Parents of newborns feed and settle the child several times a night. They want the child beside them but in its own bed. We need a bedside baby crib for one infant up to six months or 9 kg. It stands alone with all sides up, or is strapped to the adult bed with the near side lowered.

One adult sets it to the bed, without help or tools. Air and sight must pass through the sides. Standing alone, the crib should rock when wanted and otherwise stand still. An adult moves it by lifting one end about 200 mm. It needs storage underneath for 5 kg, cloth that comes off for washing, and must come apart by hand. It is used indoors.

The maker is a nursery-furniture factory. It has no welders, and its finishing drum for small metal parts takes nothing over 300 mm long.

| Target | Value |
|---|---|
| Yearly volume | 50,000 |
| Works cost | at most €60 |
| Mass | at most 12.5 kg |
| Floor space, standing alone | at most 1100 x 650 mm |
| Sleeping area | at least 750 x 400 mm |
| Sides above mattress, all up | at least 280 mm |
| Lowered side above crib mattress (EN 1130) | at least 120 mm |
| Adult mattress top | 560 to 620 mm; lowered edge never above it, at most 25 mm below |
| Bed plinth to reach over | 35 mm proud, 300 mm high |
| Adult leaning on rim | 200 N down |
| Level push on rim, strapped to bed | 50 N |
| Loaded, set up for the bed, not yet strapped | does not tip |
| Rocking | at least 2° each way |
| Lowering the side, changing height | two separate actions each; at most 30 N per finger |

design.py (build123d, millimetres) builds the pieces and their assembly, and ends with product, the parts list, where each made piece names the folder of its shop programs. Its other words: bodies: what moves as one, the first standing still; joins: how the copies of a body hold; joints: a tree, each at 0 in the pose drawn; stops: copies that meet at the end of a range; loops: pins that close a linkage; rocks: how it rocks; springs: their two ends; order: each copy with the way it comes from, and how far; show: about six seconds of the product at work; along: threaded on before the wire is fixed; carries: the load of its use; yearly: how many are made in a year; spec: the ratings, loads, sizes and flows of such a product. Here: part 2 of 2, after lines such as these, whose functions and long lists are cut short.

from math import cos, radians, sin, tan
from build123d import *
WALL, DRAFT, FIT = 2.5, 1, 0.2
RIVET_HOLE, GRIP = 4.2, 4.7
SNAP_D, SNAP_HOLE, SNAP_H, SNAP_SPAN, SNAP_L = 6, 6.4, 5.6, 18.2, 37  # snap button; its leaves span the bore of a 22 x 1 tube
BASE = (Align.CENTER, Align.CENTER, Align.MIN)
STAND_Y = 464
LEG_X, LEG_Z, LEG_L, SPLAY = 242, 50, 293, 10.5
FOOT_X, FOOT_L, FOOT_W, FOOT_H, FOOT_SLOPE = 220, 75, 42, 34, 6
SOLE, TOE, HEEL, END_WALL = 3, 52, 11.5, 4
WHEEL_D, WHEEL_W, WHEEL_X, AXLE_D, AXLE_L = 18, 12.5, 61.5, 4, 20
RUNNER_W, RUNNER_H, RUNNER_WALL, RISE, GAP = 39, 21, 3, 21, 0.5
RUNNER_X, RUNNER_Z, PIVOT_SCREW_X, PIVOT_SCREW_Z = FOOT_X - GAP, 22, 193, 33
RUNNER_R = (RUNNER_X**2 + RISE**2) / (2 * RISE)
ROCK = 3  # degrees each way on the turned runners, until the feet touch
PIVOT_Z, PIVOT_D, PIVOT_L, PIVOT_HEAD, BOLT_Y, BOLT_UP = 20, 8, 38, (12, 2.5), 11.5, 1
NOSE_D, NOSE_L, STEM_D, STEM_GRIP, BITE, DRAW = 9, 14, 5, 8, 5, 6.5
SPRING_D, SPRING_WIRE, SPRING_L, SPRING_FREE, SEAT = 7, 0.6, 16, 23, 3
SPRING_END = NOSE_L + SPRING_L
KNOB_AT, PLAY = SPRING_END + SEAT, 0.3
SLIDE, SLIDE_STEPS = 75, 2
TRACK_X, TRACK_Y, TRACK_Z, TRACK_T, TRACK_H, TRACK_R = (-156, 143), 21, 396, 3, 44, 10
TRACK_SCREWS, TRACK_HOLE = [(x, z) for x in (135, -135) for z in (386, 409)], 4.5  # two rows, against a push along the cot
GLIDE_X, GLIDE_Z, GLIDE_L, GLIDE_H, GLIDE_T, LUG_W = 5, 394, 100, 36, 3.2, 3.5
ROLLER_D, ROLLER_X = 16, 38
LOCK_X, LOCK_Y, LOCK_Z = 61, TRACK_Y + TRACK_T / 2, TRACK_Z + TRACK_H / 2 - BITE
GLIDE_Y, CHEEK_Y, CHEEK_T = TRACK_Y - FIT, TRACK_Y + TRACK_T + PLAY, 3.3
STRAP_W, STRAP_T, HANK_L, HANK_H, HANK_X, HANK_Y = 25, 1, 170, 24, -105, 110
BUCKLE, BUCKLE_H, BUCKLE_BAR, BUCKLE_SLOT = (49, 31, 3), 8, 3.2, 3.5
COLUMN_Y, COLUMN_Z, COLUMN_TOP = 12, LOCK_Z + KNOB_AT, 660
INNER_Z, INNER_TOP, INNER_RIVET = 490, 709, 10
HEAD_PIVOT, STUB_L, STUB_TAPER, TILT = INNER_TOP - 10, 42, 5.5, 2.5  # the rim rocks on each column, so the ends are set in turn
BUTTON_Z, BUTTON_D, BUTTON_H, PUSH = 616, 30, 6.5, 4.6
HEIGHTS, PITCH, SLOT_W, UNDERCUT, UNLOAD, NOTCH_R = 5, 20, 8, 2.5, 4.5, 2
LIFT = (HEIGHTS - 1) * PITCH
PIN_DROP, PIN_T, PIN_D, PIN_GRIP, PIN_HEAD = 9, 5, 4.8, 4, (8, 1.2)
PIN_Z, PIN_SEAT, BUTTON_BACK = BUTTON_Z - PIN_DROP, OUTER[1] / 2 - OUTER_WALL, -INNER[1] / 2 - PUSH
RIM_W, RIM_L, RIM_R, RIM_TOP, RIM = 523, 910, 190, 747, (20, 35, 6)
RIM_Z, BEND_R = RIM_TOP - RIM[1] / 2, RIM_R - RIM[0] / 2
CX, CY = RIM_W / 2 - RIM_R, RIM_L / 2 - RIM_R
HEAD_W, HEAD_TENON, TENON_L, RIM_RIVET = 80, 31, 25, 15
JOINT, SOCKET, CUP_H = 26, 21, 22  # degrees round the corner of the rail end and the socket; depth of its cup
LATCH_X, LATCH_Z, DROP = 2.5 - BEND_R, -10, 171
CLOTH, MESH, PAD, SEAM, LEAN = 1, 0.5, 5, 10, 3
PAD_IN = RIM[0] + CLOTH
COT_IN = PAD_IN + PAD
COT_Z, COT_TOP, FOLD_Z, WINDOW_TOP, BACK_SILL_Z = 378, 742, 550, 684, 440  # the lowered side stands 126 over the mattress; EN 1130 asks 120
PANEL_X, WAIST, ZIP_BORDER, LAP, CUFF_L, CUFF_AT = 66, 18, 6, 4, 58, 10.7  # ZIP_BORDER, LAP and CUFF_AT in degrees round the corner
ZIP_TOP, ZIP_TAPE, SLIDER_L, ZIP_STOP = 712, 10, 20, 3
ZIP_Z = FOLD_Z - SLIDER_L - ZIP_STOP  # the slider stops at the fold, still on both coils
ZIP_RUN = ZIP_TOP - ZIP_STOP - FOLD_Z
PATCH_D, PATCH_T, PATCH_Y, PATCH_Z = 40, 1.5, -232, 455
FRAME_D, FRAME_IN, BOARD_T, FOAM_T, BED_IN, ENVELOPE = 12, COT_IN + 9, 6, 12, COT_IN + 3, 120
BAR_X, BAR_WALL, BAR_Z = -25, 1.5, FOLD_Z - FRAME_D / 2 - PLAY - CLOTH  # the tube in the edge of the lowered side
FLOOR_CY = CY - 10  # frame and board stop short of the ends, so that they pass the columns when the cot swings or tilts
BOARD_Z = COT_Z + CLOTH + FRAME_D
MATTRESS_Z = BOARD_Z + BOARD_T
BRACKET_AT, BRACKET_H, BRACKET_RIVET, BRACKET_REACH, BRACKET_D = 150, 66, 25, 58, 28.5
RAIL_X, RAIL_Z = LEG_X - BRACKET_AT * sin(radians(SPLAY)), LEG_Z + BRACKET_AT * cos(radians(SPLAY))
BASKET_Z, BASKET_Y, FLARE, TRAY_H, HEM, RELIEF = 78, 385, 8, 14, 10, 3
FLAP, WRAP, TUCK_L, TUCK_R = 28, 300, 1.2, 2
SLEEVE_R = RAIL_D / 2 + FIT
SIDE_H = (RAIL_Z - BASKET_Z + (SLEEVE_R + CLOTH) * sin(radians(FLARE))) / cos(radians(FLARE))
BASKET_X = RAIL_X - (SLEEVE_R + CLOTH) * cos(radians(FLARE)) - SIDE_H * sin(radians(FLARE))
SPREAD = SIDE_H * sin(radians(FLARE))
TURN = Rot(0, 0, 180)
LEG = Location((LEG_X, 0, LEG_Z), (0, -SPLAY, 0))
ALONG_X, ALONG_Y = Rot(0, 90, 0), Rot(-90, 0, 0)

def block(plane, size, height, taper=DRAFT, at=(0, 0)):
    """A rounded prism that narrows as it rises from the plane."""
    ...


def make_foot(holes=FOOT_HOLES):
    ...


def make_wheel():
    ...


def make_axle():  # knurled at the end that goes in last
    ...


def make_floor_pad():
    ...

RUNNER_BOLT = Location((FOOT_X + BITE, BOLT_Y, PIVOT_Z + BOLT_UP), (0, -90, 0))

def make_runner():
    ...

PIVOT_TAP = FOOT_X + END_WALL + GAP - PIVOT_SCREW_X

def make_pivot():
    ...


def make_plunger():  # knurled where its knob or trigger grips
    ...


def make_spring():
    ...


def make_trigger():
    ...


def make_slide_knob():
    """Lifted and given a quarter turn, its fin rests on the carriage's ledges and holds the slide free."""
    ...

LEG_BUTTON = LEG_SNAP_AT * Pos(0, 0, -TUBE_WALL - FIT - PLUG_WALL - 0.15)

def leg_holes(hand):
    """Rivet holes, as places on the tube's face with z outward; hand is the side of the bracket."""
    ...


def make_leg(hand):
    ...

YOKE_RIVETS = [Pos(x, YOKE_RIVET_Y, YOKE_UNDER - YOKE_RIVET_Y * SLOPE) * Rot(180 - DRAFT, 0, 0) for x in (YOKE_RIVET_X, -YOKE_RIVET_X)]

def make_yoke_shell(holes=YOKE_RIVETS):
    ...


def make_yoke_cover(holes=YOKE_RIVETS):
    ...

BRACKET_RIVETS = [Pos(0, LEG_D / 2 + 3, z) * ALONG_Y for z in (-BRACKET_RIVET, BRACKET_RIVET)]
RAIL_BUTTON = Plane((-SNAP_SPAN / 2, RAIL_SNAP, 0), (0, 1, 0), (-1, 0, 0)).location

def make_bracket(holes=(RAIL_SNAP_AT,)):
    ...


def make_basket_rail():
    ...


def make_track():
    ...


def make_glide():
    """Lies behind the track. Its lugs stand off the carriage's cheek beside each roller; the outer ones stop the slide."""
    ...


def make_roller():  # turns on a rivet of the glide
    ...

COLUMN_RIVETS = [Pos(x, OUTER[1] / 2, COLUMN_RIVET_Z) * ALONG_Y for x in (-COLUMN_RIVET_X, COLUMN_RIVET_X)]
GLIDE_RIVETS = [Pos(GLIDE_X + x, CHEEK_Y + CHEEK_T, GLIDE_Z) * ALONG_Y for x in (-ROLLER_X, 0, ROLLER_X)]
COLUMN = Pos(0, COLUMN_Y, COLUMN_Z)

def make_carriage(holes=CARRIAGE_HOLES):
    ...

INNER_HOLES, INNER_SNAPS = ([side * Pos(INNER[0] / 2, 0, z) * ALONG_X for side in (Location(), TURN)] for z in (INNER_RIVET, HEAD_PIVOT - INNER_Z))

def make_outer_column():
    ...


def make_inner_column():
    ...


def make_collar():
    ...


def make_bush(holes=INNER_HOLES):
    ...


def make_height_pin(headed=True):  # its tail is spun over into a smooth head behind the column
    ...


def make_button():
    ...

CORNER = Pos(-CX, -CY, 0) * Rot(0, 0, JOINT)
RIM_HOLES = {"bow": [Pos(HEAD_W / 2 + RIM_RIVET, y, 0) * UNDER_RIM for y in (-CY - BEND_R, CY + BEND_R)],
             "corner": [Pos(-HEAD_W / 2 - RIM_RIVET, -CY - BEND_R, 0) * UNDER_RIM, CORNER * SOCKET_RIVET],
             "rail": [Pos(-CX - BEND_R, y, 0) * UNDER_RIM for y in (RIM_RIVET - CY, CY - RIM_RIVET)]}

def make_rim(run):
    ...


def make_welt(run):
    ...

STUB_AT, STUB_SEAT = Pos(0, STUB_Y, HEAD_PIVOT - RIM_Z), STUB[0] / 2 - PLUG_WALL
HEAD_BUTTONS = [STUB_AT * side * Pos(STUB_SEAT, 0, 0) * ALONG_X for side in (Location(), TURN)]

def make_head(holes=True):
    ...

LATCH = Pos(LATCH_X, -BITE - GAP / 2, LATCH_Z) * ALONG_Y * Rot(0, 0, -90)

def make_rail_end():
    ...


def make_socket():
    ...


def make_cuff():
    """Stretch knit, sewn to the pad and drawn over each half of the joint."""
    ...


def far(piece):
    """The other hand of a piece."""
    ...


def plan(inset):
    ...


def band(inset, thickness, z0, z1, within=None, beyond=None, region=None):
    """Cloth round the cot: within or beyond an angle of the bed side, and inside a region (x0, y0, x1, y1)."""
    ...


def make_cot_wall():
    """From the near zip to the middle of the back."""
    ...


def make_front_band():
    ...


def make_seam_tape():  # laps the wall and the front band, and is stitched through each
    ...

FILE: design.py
def make_back_tape():  # laps both walls likewise, below and above the mesh
    return band(COT_IN + CLOTH, MESH, COT_Z + SEAM, BACK_SILL_Z - SEAM, region=(0, -SEAM - CLOTH, RIM_W, SEAM + CLOTH))

def make_drop_panel():
    with BuildPart() as panel:
        add(band(COT_IN, CLOTH, FOLD_Z, COT_TOP, within=JOINT - 0.2))
        add(band(RIM[0], 2 * PAD, FOLD_Z, WINDOW_TOP, within=JOINT - ZIP_BORDER), mode=Mode.SUBTRACT)
    return panel.part


def make_drop_mesh():
    return band(COT_IN + CLOTH, MESH, FOLD_Z + GAP, WINDOW_TOP + SEAM, within=JOINT - 1)


def make_fold_hem():
    """Laps the front band and the mesh by a seam each; the side folds between them."""
    return Part() + [band(COT_IN - out, CLOTH, z, z + SEAM + CLOTH, within=JOINT - ZIP_BORDER - 0.2) for out, z in ((CLOTH, FOLD_Z - SEAM), (0, FOLD_Z))]


def make_corner_mesh():
    return band(COT_IN + CLOTH, MESH, FOLD_Z - SEAM, WINDOW_TOP + SEAM, beyond=JOINT + 1, region=(-RIM_W, -RIM_L, SEAM - PANEL_X, 0))


def along_barrier(section, end):
    """A section, with x pointing out of the cot, along the bed side and round both corners to the end panels."""
    w, l, r = plan(FRAME_IN)
    with BuildPart() as length:
        with BuildLine():
            FilletPolyline((end, -l / 2), (-w / 2, -l / 2), (-w / 2, l / 2), (end, l / 2), radius=r)
        with BuildSketch(Plane((end, -l / 2, 0), (0, -1, 0), (-1, 0, 0))):
            add(section)
        sweep()
    return length.part


def make_barrier_tube():  # keeps the lowered side straight and upright
    with BuildSketch() as section:
        Circle(FRAME_D / 2)
        Circle(FRAME_D / 2 - BAR_WALL, mode=Mode.SUBTRACT)
    return along_barrier(section.sketch, BAR_X)


def make_barrier_sleeve():  # its doubled flange is sewn to the band and the wall
    with BuildSketch() as section:
        Circle(FOLD_Z - BAR_Z)
        with Locations((FRAME_IN - COT_IN - CLOTH, FOLD_Z - SEAM - BAR_Z)):
            Rectangle(2 * CLOTH, 2 * SEAM, align=(Align.MAX, Align.MAX))
        Circle(FRAME_D / 2 + PLAY, mode=Mode.SUBTRACT)
    return along_barrier(section.sketch, BAR_X + 2 * SEAM)


def waisted(inset):
    """The cot's room; the taut mesh draws in halfway up the back."""
    z0, z1 = BACK_SILL_Z, WINDOW_TOP
    with BuildPart() as room:
        for z, x in ((z0, 0), ((z0 + z1) / 2, -WAIST), (z1, 0)):
            with BuildSketch(Plane.XY.offset(z)), Locations((x, 0)):
                RectangleRounded(*plan(inset))
        loft()
        for z, way in ((z0, -1), (z1, 1)):
            with BuildSketch(Plane.XY.offset(z)):
                RectangleRounded(*plan(inset))
            extrude(amount=way * 2 * SEAM)
    return room.part


def make_back_mesh():
    """Knitted mesh, which stretches to its waist."""
    with BuildPart() as mesh:
        add(waisted(COT_IN + CLOTH))
        add(waisted(COT_IN + CLOTH + MESH), mode=Mode.SUBTRACT)
        with Locations((PANEL_X - WAIST - SEAM, 0, BACK_SILL_Z - SEAM)):
            Box(RIM_W, RIM_L, WINDOW_TOP - BACK_SILL_Z + 2 * SEAM, align=(Align.MIN, Align.CENTER, Align.MIN), mode=Mode.INTERSECT)
    return mesh.part


def make_pad(run):
    where = {"bow": dict(region=(HEAD_W / 2 + 6, -RIM_L, RIM_W, RIM_L)), "rail": dict(within=JOINT - LAP),
             "corner": dict(beyond=JOINT + LAP, region=(-RIM_W, -RIM_L, -HEAD_W / 2 - 6, 0))}
    return band(PAD_IN, PAD, WINDOW_TOP, COT_TOP, **where[run])


def slab(inset, height):
    return block(Plane.XY, plan(inset), height, taper=0)


def cap(inset, height, edge, below=0):
    """A slab with leaning sides and a round upper edge, as cloth lies over it."""
    with BuildPart() as pad:
        add(block(Plane.XY.offset(-below), plan(inset - below * tan(radians(LEAN))), height + below, LEAN))
        fillet(pad.faces().sort_by(Axis.Z)[-1].edges(), edge)
    return pad.part


def make_cot_floor():
    return slab(COT_IN + 2 * CLOTH, CLOTH)


def make_floor_tape():  # folded along its middle, it laps the wall and the floor by a seam each
    return band(COT_IN + CLOTH, CLOTH, COT_Z, COT_Z + SEAM) + band(COT_IN + CLOTH, SEAM + CLOTH, COT_Z - CLOTH, COT_Z)


def floor_plan(inset):
    w, _, r = plan(inset)
    return w, 2 * (FLOOR_CY + r), r


def make_floor_frame():
    w, l, r = floor_plan(FRAME_IN)
    with BuildPart() as frame:
        with BuildLine():
            FilletPolyline((GAP, -l / 2), (w / 2, -l / 2), (w / 2, l / 2), (-w / 2, l / 2), (-w / 2, -l / 2), (-GAP, -l / 2), radius=r)
        with BuildSketch(Plane((GAP, -l / 2, 0), z_dir=(1, 0, 0))):
            Circle(FRAME_D / 2)
            Circle(FRAME_D / 2 - 1, mode=Mode.SUBTRACT)
        sweep()
    return frame.part


def make_board():
    return block(Plane.XY, floor_plan(BED_IN), BOARD_T, taper=0)


def make_foam():
    return slab(BED_IN + 2.5 * CLOTH, FOAM_T)


def mattress_room():
    return cap(BED_IN + CLOTH, 2 * (FOAM_T + CLOTH), 2 - CLOTH, below=2 * SEAM)


def make_mattress_cover():
    """Stretch knit, drawn over the foam."""
    with BuildPart() as cover:
        add(cap(BED_IN, 2 * FOAM_T + 3 * CLOTH, 2))
        add(mattress_room(), mode=Mode.SUBTRACT)
    return cover.part


def make_mattress_back():  # two overlap as an envelope, so the cover comes off for washing
    return slab(BED_IN + 1.1 * CLOTH, CLOTH).split(Plane.XZ.offset(-ENVELOPE / 2))


def make_patch():
    with BuildPart() as patch:
        Cylinder(PATCH_D / 2, PATCH_T, align=BASE)
    return patch.part


def make_zip_tape(length, stops=False):
    """Half of a No. 5 coil zip; -x points out of the cot. The lower stop closes over both coils."""
    with BuildPart() as tape:
        with Locations((0, -0.3, 0)):
            for size in ((0.6, ZIP_TAPE), (2, 2.5)):
                Box(*size, length, align=(Align.MAX, Align.MAX, Align.CENTER))
        if stops:
            with Locations([(0, 0, way * (length - ZIP_STOP) / 2) for way in (1, -1)]):
                Box(3, 8, ZIP_STOP, align=(Align.MAX, Align.CENTER, Align.CENTER))
    return tape.part


def make_zip_slider():
    with BuildPart() as slider:
        with BuildSketch(Plane.YZ.offset(-0.7)):
            RectangleRounded(10, SLIDER_L, 3)
        extrude(amount=-2.8)
        Box(4.2, 5.9, SLIDER_L, mode=Mode.SUBTRACT)
        with BuildSketch(Plane.YZ.offset(-3.5)), Locations((0, -22)):
            SlotOverall(46, 11, rotation=90)
            with Locations((0, -15)):
                Circle(2.5, mode=Mode.SUBTRACT)
        extrude(amount=-1.3)
    return slider.part


# ---------------------------------------------------------------- basket; a wall's z points into it
def make_basket_floor():
    """Its four edges are turned up and sewn to the mesh."""
    with BuildPart() as floor:
        for plane, half, length in ((Plane.XZ, BASKET_X, BASKET_Y), (Plane.YZ, BASKET_Y, BASKET_X)):
            with BuildSketch(plane):
                with BuildLine():
                    fold, lean = half + CLOTH / 2 * tan(radians(45 - FLARE / 2)), (TRAY_H + CLOTH / 2) * tan(radians(FLARE))
                    FilletPolyline((-fold - lean, TRAY_H), (-fold, -CLOTH / 2), (fold, -CLOTH / 2), (fold + lean, TRAY_H), radius=1.5 * CLOTH)
                trace(line_width=CLOTH)
            extrude(amount=length - RELIEF, both=True)
    return floor.part


def wall_outline(half):
    with BuildSketch() as outline:
        Polygon((-half, CLOTH), (half, CLOTH), (half + SPREAD, SIDE_H), (-half - SPREAD, SIDE_H), align=None)
    return outline.sketch


def make_basket_mesh(half):  # taut and flat
    with BuildPart() as mesh:
        extrude(wall_outline(half), MESH)
    return mesh.part


def make_binding():
    half = BASKET_X - MESH
    with BuildPart() as binding:
        with BuildSketch():
            add(wall_outline(half))
            with Locations((0, -HEM)):
                add(wall_outline(half - 4), mode=Mode.SUBTRACT)
        extrude(amount=CLOTH)
    return binding.part


SLEEVE_W = 2 * (STAND_Y - BRACKET_REACH - GAP)


def make_sleeve():
    """A closed loop round the rail: its tail returns to the flap, and one seam runs through both and the mesh."""
    with BuildPart() as sleeve:
        with BuildSketch(Plane.YZ):
            with BuildLine():
                flap = Line((-FLAP, -CLOTH / 2), (0, -CLOTH / 2))
                loop = JernArc(flap @ 1, flap % 1, SLEEVE_R + CLOTH / 2, -WRAP)
                neck = Line(loop @ 1, loop @ 1 + (loop % 1) * TUCK_L)
                tuck = JernArc(neck @ 1, neck % 1, TUCK_R + CLOTH / 2, WRAP - 180)
                Line(tuck @ 1, (-FLAP, (tuck @ 1).Y))
            trace(line_width=CLOTH)
        extrude(amount=SLEEVE_W / 2, both=True)
    return sleeve.part


# ---------------------------------------------------------------- bed straps
def make_bed_strap():
    with BuildPart() as strap:
        with BuildSketch(Plane.XZ):
            with Locations((0, HANK_H / 2)):
                SlotOverall(HANK_L, HANK_H)
            with Locations((0, HANK_H + STRAP_T + BUCKLE_H / 2)), GridLocations(BUCKLE[0] - BUCKLE_BAR, 0, 2, 1):
                RectangleRounded(BUCKLE_BAR + 2 * STRAP_T, BUCKLE_H + 2.2 * STRAP_T, STRAP_T)
                Rectangle(BUCKLE_BAR, BUCKLE_H, mode=Mode.SUBTRACT)
        extrude(amount=STRAP_W / 2, both=True)
    return strap.part


def make_buckle():
    slot = BUCKLE[0] / 2 - BUCKLE_BAR - BUCKLE_SLOT / 2
    with BuildPart() as buckle:
        with BuildSketch():
            RectangleRounded(*BUCKLE)
            with Locations((-slot, 0), (slot, 0), (slot - BUCKLE_BAR - BUCKLE_SLOT, 0)):
                Rectangle(BUCKLE_SLOT, STRAP_W + 1, mode=Mode.SUBTRACT)
            with Locations((-7, 0)), GridLocations(0, BUCKLE[1] + 8, 1, 2):
                Circle(8, mode=Mode.SUBTRACT)
        extrude(amount=BUCKLE_H)
    return buckle.part


# ---------------------------------------------------------------- standard parts; z = 0 is the face under the head
def make_rivet():
    with BuildPart() as rivet:
        with BuildSketch(Plane.XZ):
            with BuildLine():
                Polyline((4.2, 0.6), (4.2, 0), (2, 0), (2, -GRIP), (2.9, -GRIP - 0.8), (2.9, -GRIP - 2.4), (1.8, -GRIP - 5), (0, -GRIP - 5), (0, 0.5), (1.2, 0.5), (1.2, 1.7))
                ThreePointArc((1.2, 1.7), (2.7, 1.4), (4.2, 0.6))
            make_face()
        revolve(axis=Axis.Z)
    return rivet.part


def make_solid_rivet(grip):
    with BuildPart() as rivet:
        with Locations((0, 0, -grip / 2)):
            Cylinder(2, grip)
        with Locations(Location(), Location((0, 0, -grip), (180, 0, 0))):
            Cone(3.5, 1.5, 2.4, align=BASE)
    return rivet.part


def make_screw(d, length):
    with BuildPart() as screw:
        Cylinder(4, 3.1, align=BASE)
        fillet(screw.edges().sort_by(Axis.Z)[-1], 1.6)
        Cylinder(d / 2, length, rotation=(180, 0, 0), align=BASE)
    return screw.part


def make_snap_button():
    with BuildPart() as snap:
        with BuildSketch(Plane.XZ):
            with BuildLine():
                top, middle, bottom = -0.25, -SNAP_SPAN / 2, 0.25 - SNAP_SPAN
                FilletPolyline((-5, top), (5, top), (SNAP_L, middle + 2.4), (SNAP_L, middle - 2.4), (5, bottom), (-5, bottom), radius=1.8)
            trace(line_width=0.5)
        extrude(amount=4, both=True)
        Cylinder(SNAP_D / 2, SNAP_H, align=BASE)
        fillet(snap.edges().sort_by(Axis.Z)[-1], 1.2)
    return snap.part


ENDS = [Pos(0, -STAND_Y, 0), Pos(0, STAND_Y, 0) * TURN]
CORNERS = [end * side for end in ENDS for side in (Location(), TURN)]
RIM_AT = Pos(0, 0, RIM_Z)


def flipped(z):
    """Turns a piece over about the height z, for the far end."""
    return Location((0, 0, 2 * z), (180, 0, 0))


def mirrored(place):
    """The place at the far end that mirrors this one, for a piece that is symmetric about its own XZ plane."""
    near = Plane(place)
    return Plane(*[(v.X, -v.Y, v.Z) for v in (near.origin, near.x_dir, near.z_dir)]).location


def both(*places):
    return [*places, *map(mirrored, places)]


RUNNER_BOLTS = [end * RUNNER_BOLT for end in ENDS]
SLIDE_BOLTS = both(ENDS[0] * Pos(LOCK_X, LOCK_Y, LOCK_Z))
LATCHES = both(RIM_AT * CORNER * LATCH)
PLUNGERS = RUNNER_BOLTS + SLIDE_BOLTS + LATCHES
PINS = [end * Pos(0, COLUMN_Y, PIN_Z) * ALONG_Y for end in ENDS]
GLIDES = both(ENDS[0] * Pos(GLIDE_X, GLIDE_Y, GLIDE_Z) * ALONG_Y)
ROLLERS = [glide * Pos(x, 0, FIT) for glide in GLIDES for x in (-ROLLER_X, ROLLER_X)]
HEADS = [turn * Pos(0, -CY - BEND_R, RIM_Z) for turn in (Location(), TURN)]
ZIP = CORNER * Pos(COT_IN - RIM_R, 0, 0)

AXLES = [corner * Pos(FOOT_X, 0, WHEEL_D / 2) * ALONG_X for corner in CORNERS]

if __name__ == "__main__":
    foot, runner, pivot, bracket, rivet = make_foot(), make_runner(), make_pivot(), make_bracket(), make_rivet()
    right_leg, left_leg, shell, cover = make_leg(1), make_leg(-1), make_yoke_shell(), make_yoke_cover()
    carriage, rim_corner, socket, rail_end = make_carriage(), make_rim("corner"), make_socket(), make_rail_end()
    plunger, spring, trigger, snap, wall, cuff = make_plunger(), make_spring(), make_trigger(), make_snap_button(), make_cot_wall(), make_cuff()
    brackets = [corner * LEG * Pos(0, 0, BRACKET_AT) * Rot(180 * (i % 2), 0, 0) for i, corner in enumerate(CORNERS)]
    inners = [end * Pos(0, COLUMN_Y, INNER_Z) for end in ENDS]
    sides = [turn * Pos(BASKET_X, 0, BASKET_Z) * Rot(0, FLARE, 0) * Plane((0, 0, 0), (0, -1, 0), (-1, 0, 0)).location for turn in (Location(), TURN)]
    gables = [turn * Pos(0, BASKET_Y, BASKET_Z) * Rot(90 - FLARE, 0, 0) for turn in (TURN, Location())]
    zips = [turn * ZIP for turn in (Location(), flipped(0))]
    hanks = [Location((HANK_X, y, BASKET_Z), (0, 0, 90)) for y in (-HANK_Y, HANK_Y)]
    assembly = Compound(children=[
        *[corner * Pos(FOOT_X, 0, 0) * foot for corner in CORNERS],  # Foot
        *[place * Pos(0, 0, WHEEL_X) * make_floor_pad() for place in AXLES[:2]],  # Floor pad
        *[place * Pos(0, 0, WHEEL_X) * make_wheel() for place in AXLES[2:]],  # Wheel
        *[place * Pos(0, 0, TOE) * make_axle() for place in AXLES],  # Axle
        *[end * runner for end in ENDS],  # Runner
        *[corner * Pos(PIVOT_SCREW_X + PIVOT_TAP, 0, PIVOT_Z) * ALONG_X * pivot for corner in CORNERS],  # Pivot
        *[corner * Pos(PIVOT_SCREW_X, 0, PIVOT_SCREW_Z) * make_screw(4, 16) for corner in CORNERS],  # Pivot screw
        *[place * plunger for place in PLUNGERS],  # Plunger
        *[place * spring for place in [p * Pos(0, 0, NOSE_L) for p in PLUNGERS] + [p * Pos(0, 0, PIN_SEAT - SPRING_L) for p in PINS]],  # Spring
        *[place * Pos(0, 0, KNOB_AT) * trigger for place in RUNNER_BOLTS + LATCHES],  # Trigger
        *[place * Pos(0, 0, KNOB_AT) * Rot(0, 0, 90) * make_slide_knob() for place in SLIDE_BOLTS],  # Slide knob
        *[corner * LEG * right_leg for corner in CORNERS[::2]],  # Right leg
        *[corner * LEG * left_leg for corner in CORNERS[1::2]],  # Left leg
        *[corner * LEG * leg_holes(1)[0] * rivet for corner in CORNERS],  # Leg rivet
        *[corner * LEG * LEG_BUTTON * snap for corner in CORNERS],  # Leg button
        *[end * shell for end in ENDS],  # Yoke shell
        *[end * cover for end in ENDS],  # Yoke cover
        *[end * place * rivet for end in ENDS for place in YOKE_RIVETS],  # Yoke rivet
        *[place * bracket for place in brackets],  # Bracket
        *[at * place * rivet for at in brackets for place in BRACKET_RIVETS],  # Bracket rivet
        *[turn * Location((RAIL_X, 0, RAIL_Z), (0, -SPLAY, 0)) * make_basket_rail() for turn in (Location(), TURN)],  # Basket rail
        *[place * RAIL_BUTTON * snap for place in brackets],  # Rail button
        Pos(0, 0, BASKET_Z) * make_basket_floor(),  # Basket floor-1
        *[place * make_basket_mesh(BASKET_Y) for place in sides],  # Basket side
        *[place * make_basket_mesh(BASKET_X - MESH) for place in gables],  # Basket end
        *[place * Pos(0, 0, MESH) * make_binding() for place in gables],  # Binding
        *[place * Pos(0, SIDE_H, 0) * make_sleeve() for place in sides],  # Sleeve
        *[place * make_bed_strap() for place in hanks],  # Bed strap
        *[place * Pos(0, 0, HANK_H + STRAP_T) * make_buckle() for place in hanks],  # Buckle
        *[Pos(0, y, TRACK_Z) * Rot(90, 0, 0) * make_track() for y in (TRACK_Y + TRACK_T - STAND_Y, STAND_Y - TRACK_Y)],  # Track
        *[end * Pos(x, TRACK_Y + TRACK_T, z) * ALONG_Y * make_screw(4.2, 32) for end in ENDS for x, z in TRACK_SCREWS],  # Track screw
        ENDS[0] * carriage,  # Near carriage-1
        Pos(0, STAND_Y, 0) * far(carriage),  # Far carriage-1
        *[place * make_glide() for place in GLIDES],  # Glide
        *[place * make_roller() for place in ROLLERS],  # Roller
        *[place * make_solid_rivet(10) for place in both(*[ENDS[0] * p for p in GLIDE_RIVETS])],  # Glide rivet
        *[end * COLUMN * make_outer_column() for end in ENDS],  # Outer column
        *[end * COLUMN * place * rivet for end in ENDS for place in COLUMN_RIVETS],  # Column rivet
        *[end * Pos(0, COLUMN_Y, COLUMN_TOP) * make_collar() for end in ENDS],  # Collar
        *[place * make_height_pin() for place in PINS],  # Height pin
        *[place * Pos(0, -PIN_DROP, BUTTON_BACK) * Rot(180, 0, 0) * make_button() for place in PINS],  # Button
        *[place * make_inner_column() for place in inners],  # Inner column
        *[place * make_bush() for place in inners],  # Bush
        *[at * place * rivet for at in inners for place in INNER_HOLES],  # Inner rivet
        *[place * make_head() for place in HEADS],  # Head
        *[at * place * snap for at in HEADS for place in HEAD_BUTTONS],  # Head button
        RIM_AT * make_rim("bow"),  # Rim bow-1
        RIM_AT * rim_corner,  # Near rim-1
        RIM_AT * far(rim_corner),  # Far rim-1
        RIM_AT * make_rim("rail"),  # Drop rail-1
        RIM_AT * CORNER * socket,  # Near socket-1
        RIM_AT * Pos(-CX, CY, 0) * Rot(0, 0, -JOINT) * far(socket),  # Far socket-1
        RIM_AT * CORNER * rail_end,  # Near rail end-1
        RIM_AT * Pos(-CX, CY, 0) * Rot(0, 0, -JOINT) * far(rail_end),  # Far rail end-1
        *[RIM_AT * place * rivet for place in RIM_HOLES["bow"] + both(*RIM_HOLES["corner"]) + RIM_HOLES["rail"]],  # Rim rivet
        RIM_AT * make_welt("bow"),  # Bow welt-1
        *[RIM_AT * turn * make_welt("corner") for turn in (Location(), flipped(0))],  # Corner welt
        RIM_AT * make_welt("rail"),  # Rail welt-1
        Location() * make_pad("bow"),  # Bow pad-1
        *[turn * make_pad("corner") for turn in (Location(), flipped((WINDOW_TOP + COT_TOP) / 2))],  # Corner pad
        Location() * make_pad("rail"),  # Rail pad-1
        *[place * cuff for place in both(*[RIM_AT * CORNER * Rot(0, 0, angle) for angle in (CUFF_AT, -CUFF_AT)])],  # Cuff
        Location() * wall,  # Near wall-1
        Location() * far(wall),  # Far wall-1
        *[Pos(0, 0, z) * make_back_tape() for z in (0, WINDOW_TOP - COT_Z)],  # Back tape
        Location() * make_front_band(),  # Front band-1
        Location() * make_drop_panel(),  # Drop panel-1
        *[turn * make_seam_tape() for turn in (Location(), flipped((COT_Z + FOLD_Z) / 2 - SEAM))],  # Seam tape
        Pos(0, 0, BAR_Z) * make_barrier_sleeve(),  # Barrier sleeve-1
        Pos(0, 0, BAR_Z) * make_barrier_tube(),  # Barrier tube-1
        Location() * make_back_mesh(),  # Back mesh-1
        *[turn * make_corner_mesh() for turn in (Location(), flipped((FOLD_Z + WINDOW_TOP) / 2))],  # Corner mesh
        Location() * make_drop_mesh(),  # Drop mesh-1
        Location() * make_fold_hem(),  # Fold hem-1
        *[Pos(0, 0, (ZIP_Z + ZIP_TOP) / 2) * place * make_zip_tape(ZIP_TOP - ZIP_Z, stops=True) for place in zips],  # Zip
        *[Pos(0, 0, FOLD_Z + ZIP_RUN / 2) * place * flipped(0) * make_zip_tape(ZIP_RUN) for place in zips],  # Zip half
        *[Pos(0, 0, FOLD_Z - SLIDER_L / 2) * place * flipped(0) * make_zip_tape(SLIDER_L) for place in zips],  # Zip end
        *[place * make_zip_slider() for place in both(Pos(0, 0, ZIP_TOP - ZIP_STOP - SLIDER_L / 2) * ZIP)],  # Zip slider
        Location((COT_IN - RIM_W / 2, PATCH_Y, PATCH_Z), (0, -90, 0)) * make_patch(),  # Patch-1
        Pos(0, 0, COT_Z) * make_cot_floor(),  # Cot floor-1
        Location() * make_floor_tape(),  # Floor tape-1
        Pos(0, 0, BOARD_Z - FRAME_D / 2) * make_floor_frame(),  # Floor frame-1
        Pos(0, 0, BOARD_Z) * make_board(),  # Board-1
        *[Location((0, 0, MATTRESS_Z + i * CLOTH), (0, 0, 180 * i)) * make_mattress_back() for i in (0, 1)],  # Mattress back
        *[Pos(0, 0, MATTRESS_Z + 2 * CLOTH + i * FOAM_T) * make_foam() for i in (0, 1)],  # Foam
        Pos(0, 0, MATTRESS_Z) * make_mattress_cover(),  # Mattress cover-1
    ])

GREY, DARK, CLOTH_LOOK = "#5f656e plastic", "#3c3c40 plastic", "#454347 fabric"
MESH_LOOK = "clear grey"
WOOD_LOOK = "ash"
MADE = {
    ("PP", GREY): ["Yoke shell", "Yoke cover"],
    ("PP-GF30", GREY): ["Foot", "Runner"],
    ("PA6", GREY): ["Bracket", "Glide", "Button", "Slide knob"],
    ("PA6-GF30", GREY): ["Near carriage", "Far carriage", "Head"],
    ("PA6-GF30", DARK): ["Near socket", "Far socket", "Near rail end", "Far rail end"],
    ("ABS", GREY): ["Collar"],
    ("acetal (POM)", DARK): ["Wheel", "Trigger", "Roller", "Bush"],
    ("TPE", "dark grey rubber"): ["Floor pad"],
    ("aluminium 6063-T6", WOOD_LOOK): ["Right leg", "Left leg", "Rim bow", "Near rim", "Far rim", "Drop rail"],
    ("aluminium 6063-T6", "#666b73 paint"): ["Outer column", "Inner column"],
    ("aluminium 6063-T6", "aluminium"): ["Barrier tube"],
    ("zinc", "zinc"): ["Height pin"],
    ("mild steel S235", "dark grey paint"): ["Basket rail", "Floor frame"],
    ("structural steel S355", "zinc steel"): ["Track"],
    ("cold-heading steel C10C", "zinc steel"): ["Axle", "Pivot", "Plunger"],
    ("stainless steel 304", "stainless steel"): ["Spring"],
    ("fabric", CLOTH_LOOK): ["Near wall", "Far wall", "Front band", "Drop panel", "Cuff", "Cot floor", "Bow pad", "Corner pad", "Rail pad", "Mattress cover", "Mattress back", "Basket floor", "Binding", "Sleeve"],
    ("fabric", MESH_LOOK): ["Back mesh", "Corner mesh", "Drop mesh", "Basket side", "Basket end"],
    ("leather", "#8a6248 leather"): ["Patch"],
    ("foam", "white foam"): ["Foam"],
    ("MDF", "MDF"): ["Board"],
}
BLIND_RIVET = {"bought": "blind rivet 4 x 8, dome, aluminium, grip 3 to 5", "material": "aluminium AlMg3.5", "finish": "aluminium", "grams": 0.7, "set": True}
SNAP_BUTTON = {"bought": "V-spring snap button 6 mm, single, for 22 x 1 tube", "material": "spring steel", "finish": "zinc steel", "grams": 3.9, "flexible": True}
TAPES = {**{f"{where} welt": "keder welt, 5 mm bead, double flap" for where in ("Bow", "Corner", "Rail")}, "Barrier sleeve": "pocket tape for a 12 mm pole",
         **dict.fromkeys(("Seam tape", "Back tape", "Floor tape", "Fold hem"), "polyester tape, 22 mm")}
STRAP_UNIT = {"bought": "lashing strap 25 mm x 4 m with side-release buckle and adjuster, 250 N", "finish": "black plastic"}
ZIP_UNIT = {"bought": "No. 5 coil zip, closed end, 185 mm, with self-locking slider", "material": "PA6", "finish": DARK}
BOUGHT = {
    **{f"{where} rivet": BLIND_RIVET for where in ("Yoke", "Bracket", "Column", "Inner", "Rim")}, "Leg rivet": BLIND_RIVET | {"finish": "black paint"},
    **{f"{where} button": SNAP_BUTTON for where in ("Leg", "Rail", "Head")},
    **{name: {"bought": f"{tape}, by the metre", "material": "fabric", "finish": CLOTH_LOOK} for name, tape in TAPES.items()},
    **{name: ZIP_UNIT for name in ("Zip", "Zip half", "Zip end", "Zip slider")},
    "Bed strap": STRAP_UNIT | {"material": "fabric", "finish": CLOTH_LOOK, "grams": 80}, "Buckle": STRAP_UNIT | {"material": "acetal (POM)", "grams": 6},
    "Glide rivet": {"bought": "RIVET 4x10"},
    "Pivot screw": {"bought": "ISO7045 M4x16", "finish": "blackened steel"},
    "Track screw": {"bought": "TAPPING 4.2x32"},
}
pieces = {name: {"folder": name.lower().replace(" ", "_"), "material": material, "finish": finish} for (material, finish), names in MADE.items() for name in names} | BOUGHT
pieces["Height pin"]["set"] = True
pieces["Pivot"]["threads"] = [{"male": False, "d": 4, "pitch": 0.7, "from": [-PIVOT_D / 2, 0, -PIVOT_TAP], "to": [PIVOT_D / 2, 0, -PIVOT_TAP]}]

UP, DOWN, PAIR, SIDE = (0, 0, 1), (0, 0, -1), (1, 2), {1: "Near", 2: "Far"}


def ids(name, *numbers):
    return [f"{name}-{n}" for n in numbers]


def point(place, z=0):
    return tuple((place * Pos(0, 0, z)).position)


def way(place, direction=UP):
    return tuple((place * Pos(direction)).position - place.position)


def put(copies, direction=UP, travel=60, **more):
    return {"put": [copies] if isinstance(copies, str) else copies, "from": direction, "travel": travel, **more}


def group(name, *steps):
    return {"group": name, "steps": list(steps)}


def riveted(name, first, places):
    return [put(f"{name}-{first + i}", way(place), 15) for i, place in enumerate(places)]


def plunger_steps(n, knob, knob_from):
    """The spring and the knob go in first; the plunger is pressed through both."""
    return [put(f"Spring-{n}", DOWN), put(knob, knob_from), put(f"Plunger-{n}", way(PLUNGERS[n - 1], DOWN))]


def end_frame(e):
    """The steps that build one end of the stand with its column."""
    end, inner = ENDS[e - 1], ENDS[e - 1] * Pos(0, COLUMN_Y, INNER_Z)
    inward, outward = way(end, (0, 1, 0)), way(end, (0, -1, 0))
    steps = [put(f"Yoke shell-{e}"), put(ids("Leg button", 2 * e - 1, 2 * e), inward), put(f"Yoke cover-{e}", inward), *riveted("Yoke rivet", 2 * e - 1, [end * p for p in YOKE_RIVETS])]
    corners = {2 * e - 1: f"Right leg-{e}", 2 * e: f"Left leg-{e}"}
    for k, leg in corners.items():
        corner = CORNERS[k - 1]
        steps += [put(leg, way(corner * LEG, DOWN)), put(f"Bracket-{k}", inward), put(ids("Bracket rivet", 2 * k - 1, 2 * k), inward, 15),
                  group(f"foot {k}", put(f"Foot-{k}"), put(f"Floor pad-{k}" if e == 1 else f"Wheel-{k - 2}", DOWN), put(f"Axle-{k}", way(corner, (-1, 0, 0)), 80)),
                  put(f"@foot {k}", way(corner * LEG, DOWN)), put(f"Leg rivet-{k}", way(corner * LEG, (-1, 0, 0)), 15)]
    steps.append(put(f"Runner-{e}", outward))
    for k in corners:
        steps += [{"put": [f"Pivot-{k}"], "path": [way(CORNERS[k - 1], (PIVOT_L + 2, 0, 0)), (0, 0, -40)]}, put(f"Pivot screw-{k}", UP, 40)]
    steps += [
        put(f"Spring-{e}", DOWN), put(f"Trigger-{e}", DOWN), {"put": [f"Plunger-{e}"], "path": [way(end, (KNOB_AT + STEM_GRIP + GAP, 0, 0)), (0, 0, -40)]},
        group(f"carriage {e}", put(f"{SIDE[e]} carriage-1"), *plunger_steps(e + 2, f"Slide knob-{e}", UP), put(f"Track-{e}", DOWN), put(ids("Roller", 2 * e - 1, 2 * e), outward, 10),
              put(f"Glide-{e}", outward, 10), put(ids("Glide rivet", 3 * e - 2, 3 * e - 1, 3 * e), inward, 15), put(f"Outer column-{e}"), put(ids("Column rivet", 2 * e - 1, 2 * e), inward, 15)),
        put(f"@carriage {e}", inward), put(ids("Track screw", *range(4 * e - 3, 4 * e + 1)), inward, 40),
        group(f"inner {e}", put(f"Inner column-{e}"), put(f"Collar-{e}", UP, 100), put(f"Bush-{e}", DOWN), *riveted("Inner rivet", 2 * e - 1, [inner * p for p in INNER_HOLES])),
        put(f"@inner {e}", UP, 200), put(f"Spring-{e + 6}", outward), put(f"Height pin-{e}", outward), put(f"Button-{e}", outward)]
    return group(f"end {e}", *steps)

order = [
    end_frame(1), put("@end 1"),
    group("basket", put("Basket floor-1"), put(ids("Basket side", *PAIR), UP, 150), put(ids("Basket end", *PAIR), UP, 150), put(ids("Binding", *PAIR), UP, 150),
          put("Sleeve-1", (1, 0, 0)), put("Sleeve-2", (-1, 0, 0)), put(ids("Basket rail", *PAIR), (0, 1, 0), 900),
          put(ids("Rail button", 1, 2), (0, -1, 0), 80), put(ids("Rail button", 3, 4), (0, 1, 0), 80)),
    put("@basket", (0, 1, 0)), end_frame(2), put("@end 2", (0, 1, 0)),
    *[put([f"Bed strap-{e}", f"Buckle-{e}"], UP, 150) for e in PAIR],
    group("cot", put("Near wall-1"), put("Far wall-1", (0, 1, 0)), put(ids("Back tape", *PAIR), (-1, 0, 0)), put("Back mesh-1", (-1, 0, 0), 600),
          put("Corner mesh-1", (0, 1, 0)), put("Corner mesh-2", (0, -1, 0)), group("floor", put("Floor tape-1"), put("Cot floor-1")), put("@floor", DOWN),
          *[put(f"{name}-1", (-1, 0, 0)) for name in ("Front band", "Patch", "Drop panel", "Rail pad", "Rail welt")],
          put(ids("Seam tape", *PAIR), (1, 0, 0)), put("Drop mesh-1", (1, 0, 0)), put("Fold hem-1", (-1, 0, 0)), put("Barrier sleeve-1", UP, 250),
          put("Bow pad-1", (1, 0, 0), 300), put("Bow welt-1", (1, 0, 0), 300), *[put(f"Corner {name}-{e}", (0, 2 * e - 3, 0)) for e in PAIR for name in ("pad", "welt")],
          *[put([f"Zip-{e}", f"Zip half-{e}", f"Zip end-{e}", f"Zip slider-{e}"], (-1, 0, 0)) for e in PAIR], put("Drop rail-1", (0, 1, 0), 600),
          *[step for e in PAIR for step in (
              group(f"latch {e}", put(f"{SIDE[e]} rail end-1"), *plunger_steps(e + 4, f"Trigger-{e + 2}", DOWN)), put(f"@latch {e}", (0, 2 * e - 3, 0), 30),
              put(f"{SIDE[e]} socket-1", DOWN, aside=dict.fromkeys((f"Plunger-{e + 4}", f"Trigger-{e + 2}"), way(LATCHES[e - 1], (0, 0, DRAW)))),
              {"put": [f"{SIDE[e]} rim-1"], "along": f"Corner welt-{e}"})],
          put(ids("Head", *PAIR), (1, 0, 0), 40), {"put": ["Rim bow-1"], "along": "Bow welt-1"},  # the limp cot takes the bow first, then the heads
          put(ids("Rim rivet", *range(1, 9)), DOWN, 15), put(ids("Cuff", 1, 2, 3, 4)), put(ids("Head button", 1, 2), (0, -1, 0), 20), put(ids("Head button", 3, 4), (0, 1, 0), 20)),
    put("@cot", UP, 400), put("Floor frame-1", UP, 400), put("Board-1", UP, 400),
    group("mattress", put("Mattress back-1"), put("Mattress back-2"), put("Foam-1"), put("Foam-2"), put("Mattress cover-1")), put("@mattress", UP, 400),
    {"put": ["Barrier tube-1"], "along": "Barrier sleeve-1"},
]

bodies = {
    "frame": ids("Yoke shell", *PAIR),
    "carriage": ["Near carriage-1", "Far carriage-1", *[f"{name}-{e}" for name in ("Glide", "Outer column", "Collar") for e in PAIR], *ids("Glide rivet", *range(1, 7)), *ids("Column rivet", 1, 2, 3, 4)],
    **{f"column {e}": [f"Inner column-{e}", f"Bush-{e}", *ids("Inner rivet", 2 * e - 1, 2 * e)] for e in PAIR},
    "cot": [*[f"{name}-{e}" for name in ("Head", "Corner welt", "Corner pad", "Corner mesh", "Seam tape", "Back tape", "Zip", "Zip end", "Mattress back", "Foam") for e in PAIR],
            *ids("Head button", 1, 2, 3, 4), *ids("Rim rivet", *range(1, 7)), *ids("Cuff", 1, 3),
            *[f"{name}-1" for name in ("Rim bow", "Near rim", "Far rim", "Near socket", "Far socket", "Bow welt", "Bow pad", "Near wall", "Far wall", "Front band", "Barrier sleeve", "Barrier tube",
                                       "Back mesh", "Patch", "Cot floor", "Floor tape", "Floor frame", "Board", "Mattress cover")]],
    "drop side": [*[f"{name}-1" for name in ("Drop rail", "Near rail end", "Far rail end", "Rail welt", "Rail pad", "Drop panel", "Drop mesh", "Fold hem")], *ids("Zip half", *PAIR), *ids("Cuff", 2, 4), *ids("Rim rivet", 7, 8)],
    **{f"roller {k}": [f"Roller-{k}"] for k in (1, 2, 3, 4)},
}
joins = [[a, b, "sew"] for a, b in (
    *[(f"{SIDE[e]} wall-1", copy) for e in PAIR for copy in ("Back mesh-1", "Floor tape-1", "Bow pad-1", "Barrier sleeve-1", *ids("Back tape", *PAIR))],
    *[("Front band-1", f"{name}-1") for name in ("Floor tape", "Patch", "Fold hem", "Barrier sleeve")],
    ("Cot floor-1", "Floor tape-1"), ("Fold hem-1", "Drop mesh-1"), ("Drop panel-1", "Drop mesh-1"), ("Drop panel-1", "Rail pad-1"), ("Rail pad-1", "Rail welt-1"), ("Bow pad-1", "Bow welt-1"),
    *[(f"{name}-{e}", f"{SIDE[e]} wall-1") for e in PAIR for name in ("Corner mesh", "Corner pad", "Seam tape", "Zip")],
    *[pair for e in PAIR for pair in ((f"Cuff-{2 * e - 1}", f"Corner pad-{e}"), (f"Cuff-{2 * e}", "Rail pad-1"))],
    *[(f"{a}-{e}", b.format(e)) for e in PAIR for a, b in (
        ("Corner welt", "Corner pad-{}"), ("Seam tape", "Front band-1"), ("Zip end", "Front band-1"), ("Zip half", "Drop panel-1"), ("Mattress back", "Mattress cover-1"), ("Basket side", "Basket floor-1"),
        ("Basket end", "Basket floor-1"), ("Binding", "Basket end-{}"), ("Sleeve", "Basket side-{}"), ("Basket end", "Basket side-1"), ("Basket end", "Basket side-2"))])]
joins += [["Floor frame-1", "Cot floor-1", "rests"], ["Board-1", "Floor frame-1", "rests"], ["Mattress back-1", "Board-1", "rests"]]
joins += [[f"Bed strap-{e}", "Basket floor-1", "rests"] for e in PAIR]
joins += [join for k, leg in enumerate(("Right leg-1", "Left leg-1", "Right leg-2", "Left leg-2"), 1) for join in (
    [f"Axle-{k}", f"Foot-{k}", "press"], [f"Leg button-{k}", leg, "snap"], [f"Rail button-{k}", f"Bracket-{k}", "snap"])]
joints = [{"name": f"roller {k}", "type": "hinge", "on": "carriage", "moves": f"roller {k}", "at": point(place), "axis": (0, 1, 0)} for k, place in enumerate(ROLLERS, 1)]
stops, springs = [], []


def lock(name, on, place, travel, moving, spring, seat, stop, **more):
    """A sprung pin that a finger moves along its own z."""
    bodies[name] = moving
    bodies[on].append(spring)
    joins.append([*moving[:2], "press"])
    joints.append({"name": name, "type": "slide", "on": on, "moves": name, "at": point(place), "axis": way(place), "range": [0, travel]} | more)
    springs.append({"copy": spring, "from": [name, point(place, seat - SPRING_L)], "to": [on, point(place, seat)]})
    stops.extend({"joint": name + ".slide" * ("type" in more), "at": at, "between": pair} for at, pair in zip((0, travel), stop))


for e in PAIR:
    runner_copy, carriage_copy, rail_end_copy = f"Runner-{e}", f"{SIDE[e]} carriage-1", f"{SIDE[e]} rail end-1"
    bodies[f"runner {e}"] = [runner_copy, *ids("Pivot", 2 * e - 1, 2 * e), *ids("Pivot screw", 2 * e - 1, 2 * e)]
    bodies[f"wheel {e}"], bodies[f"zip {e}"] = [f"Wheel-{e}"], [f"Zip slider-{e}"]
    joints += [
        {"name": f"runner {e}", "type": "hinge", "on": "frame", "moves": f"runner {e}", "at": point(ENDS[e - 1], PIVOT_Z), "axis": way(ENDS[e - 1], (1, 0, 0)),
         "after": {f"runner bolt {e}": DRAW}, "holds_by": [f"Plunger-{e}", f"Foot-{2 * e - 1}"], "lifted": True},
        {"name": f"wheel {e}", "type": "hinge", "on": "frame", "moves": f"wheel {e}", "at": point(AXLES[e + 1], WHEEL_X), "axis": (1, 0, 0)},
        {"name": f"zip {e}", "type": "slide", "on": "cot", "moves": f"zip {e}", "at": point(both(ZIP)[e - 1], ZIP_TOP - SLIDER_L), "axis": DOWN, "range": [0, ZIP_RUN], "holds_by": [f"Zip slider-{e}", f"Zip-{e}"]}]
    stops += [{"joint": f"zip {e}", "at": at, "between": [f"Zip slider-{e}", f"Zip-{e}"]} for at in (0, ZIP_RUN)]
    joins.append([f"Collar-{e}", f"Outer column-{e}", "snap"])
    lock(f"runner bolt {e}", f"runner {e}", RUNNER_BOLTS[e - 1], DRAW, [f"Plunger-{e}", f"Trigger-{e}"], f"Spring-{e}", SPRING_END, [[f"Trigger-{e}", runner_copy]] * 2)
    lock(f"slide lock {e}", "carriage", SLIDE_BOLTS[e - 1], DRAW, [f"Plunger-{e + 2}", f"Slide knob-{e}"], f"Spring-{e + 2}", SPRING_END, [[f"Slide knob-{e}", carriage_copy], [f"Plunger-{e + 2}", carriage_copy]],
         type="turn-slide", range={"slide": [0, DRAW], "turn": [0, 90]}, after={f"slide lock {e}.slide": DRAW})
    lock(f"latch {e}", "drop side", LATCHES[e - 1], DRAW, [f"Plunger-{e + 4}", f"Trigger-{e + 2}"], f"Spring-{e + 4}", SPRING_END, [[f"Trigger-{e + 2}", rail_end_copy]] * 2)
    lock(f"button {e}", "carriage", PINS[e - 1], PUSH, [f"Height pin-{e}", f"Button-{e}"], f"Spring-{e + 6}", PIN_SEAT, [[f"Height pin-{e}", f"Outer column-{e}"], [f"Button-{e}", f"Inner column-{e}"]],
         after={"height": UNLOAD})


def each(name, value, move=""):
    return {f"{name} {e}{move}": value for e in PAIR}


joints += [
    {"name": "slide", "type": "slide", "on": "frame", "moves": "carriage", "at": (0, TRACK_Y - STAND_Y, GLIDE_Z), "axis": (-1, 0, 0), "range": [0, SLIDE],
     "after": each("slide lock", DRAW, ".slide"), "holds_by": ["Plunger-3", "Track-1"]},
    {"name": "height", "type": "slide", "on": "carriage", "moves": "column 1", "at": point(PINS[0]), "axis": UP, "range": [0, LIFT + UNLOAD],
     "after": each("button", PUSH), "holds_by": ["Height pin-1", "Inner column-1"]},
    {"name": "tilt", "type": "hinge", "on": "column 1", "moves": "cot", "at": point(HEADS[0] * STUB_AT), "axis": (1, 0, 0), "range": [-TILT, TILT],
     "after": {"height": LIFT / 2, "button 2": PUSH}, "holds_by": ["Height pin-2", "Inner column-2"]},
    {"name": "far head", "type": "hinge", "on": "cot", "moves": "column 2", "at": point(HEADS[1] * STUB_AT), "axis": (1, 0, 0)},
    {"name": "drop", "type": "hinge", "on": "cot", "moves": "drop side", "at": (COT_IN - RIM_W / 2, 0, FOLD_Z), "axis": (0, -1, 0), "range": [0, DROP], "flexes": "Fold hem-1",
     "after": each("zip", ZIP_RUN) | each("latch", DRAW), "holds_by": ["Plunger-5", "Near socket-1"]}]
stops += [*[{"joint": "slide", "at": at, "between": ["Glide-1", "Track-1"]} for at in (0, SLIDE)],
          *[{"joint": "height", "at": at, "between": ["Inner column-1", "Height pin-1"]} for at in (0, LIFT + UNLOAD)],
          {"joint": "drop", "at": 0, "between": ["Near rail end-1", "Near socket-1"]}]

product = {
    "name": "Bedside crib", "yearly": 50000, "pieces": pieces, "bodies": bodies, "joins": joins, "joints": joints, "stops": stops, "springs": springs, "order": order,
    "loops": [{"between": ["carriage", "column 2"], "type": "slot", "at": point(ENDS[1] * Pos(0, COLUMN_Y, INNER_Z)), "axis": (1, 0, 0), "along": UP}],
    "carries": [{"on": ["Board-1"], "newtons": 90}, {"on": ["Basket floor-1"], "newtons": 50}],
    "show": [{"move": move, "seconds": seconds} for move, seconds in (
        ({"height": UNLOAD} | each("slide lock", DRAW, ".slide"), 0.2), (each("button", PUSH) | each("slide lock", 90, ".turn"), 0.2), ({"height": LIFT + UNLOAD, "slide": SLIDE}, 1),
        (each("button", 0) | each("slide lock", 0, ".turn"), 0.1), ({"height": LIFT} | each("slide lock", 0, ".slide") | each("zip", ZIP_RUN), 0.5),
        (each("latch", DRAW), 0.2), ({"drop": DROP}, 1), ({"drop": 0}, 0.7), ({"height": LIFT + UNLOAD} | each("latch", 0) | each("zip", 0) | each("slide lock", DRAW, ".slide"), 0.4),
        (each("button", PUSH) | each("slide lock", 90, ".turn"), 0.1), ({"height": LIFT + UNLOAD - PITCH, "tilt": TILT / 2, "slide": 0}, 0.4), ({"height": UNLOAD, "tilt": 0} | each("runner bolt", DRAW), 0.4),
        (each("button", 0) | each("slide lock", 0, ".turn"), 0.1), ({"height": 0} | each("slide lock", 0, ".slide") | each("runner", 180), 0.8), (each("runner bolt", 0), 0.2),
        ({"rock": ROCK}, 0.3), ({"rock": -ROCK}, 0.6), ({"rock": 0}, 0.3))],
    "rocks": {"axis": (0, 1, 0), "centre": (0, 0, 2 * PIVOT_Z - RUNNER_Z - RISE + RUNNER_R), "range": [-ROCK, ROCK]},  # only on the turned runners, which lift the feet
    "spec": {"size": [2 * (FOOT_X + FOOT_L), 970, RIM_TOP], "grams": 9700, "loads": [{"on": copy, "newtons": 200} for copy in ("Drop rail-1", "Rim bow-1")]},
}
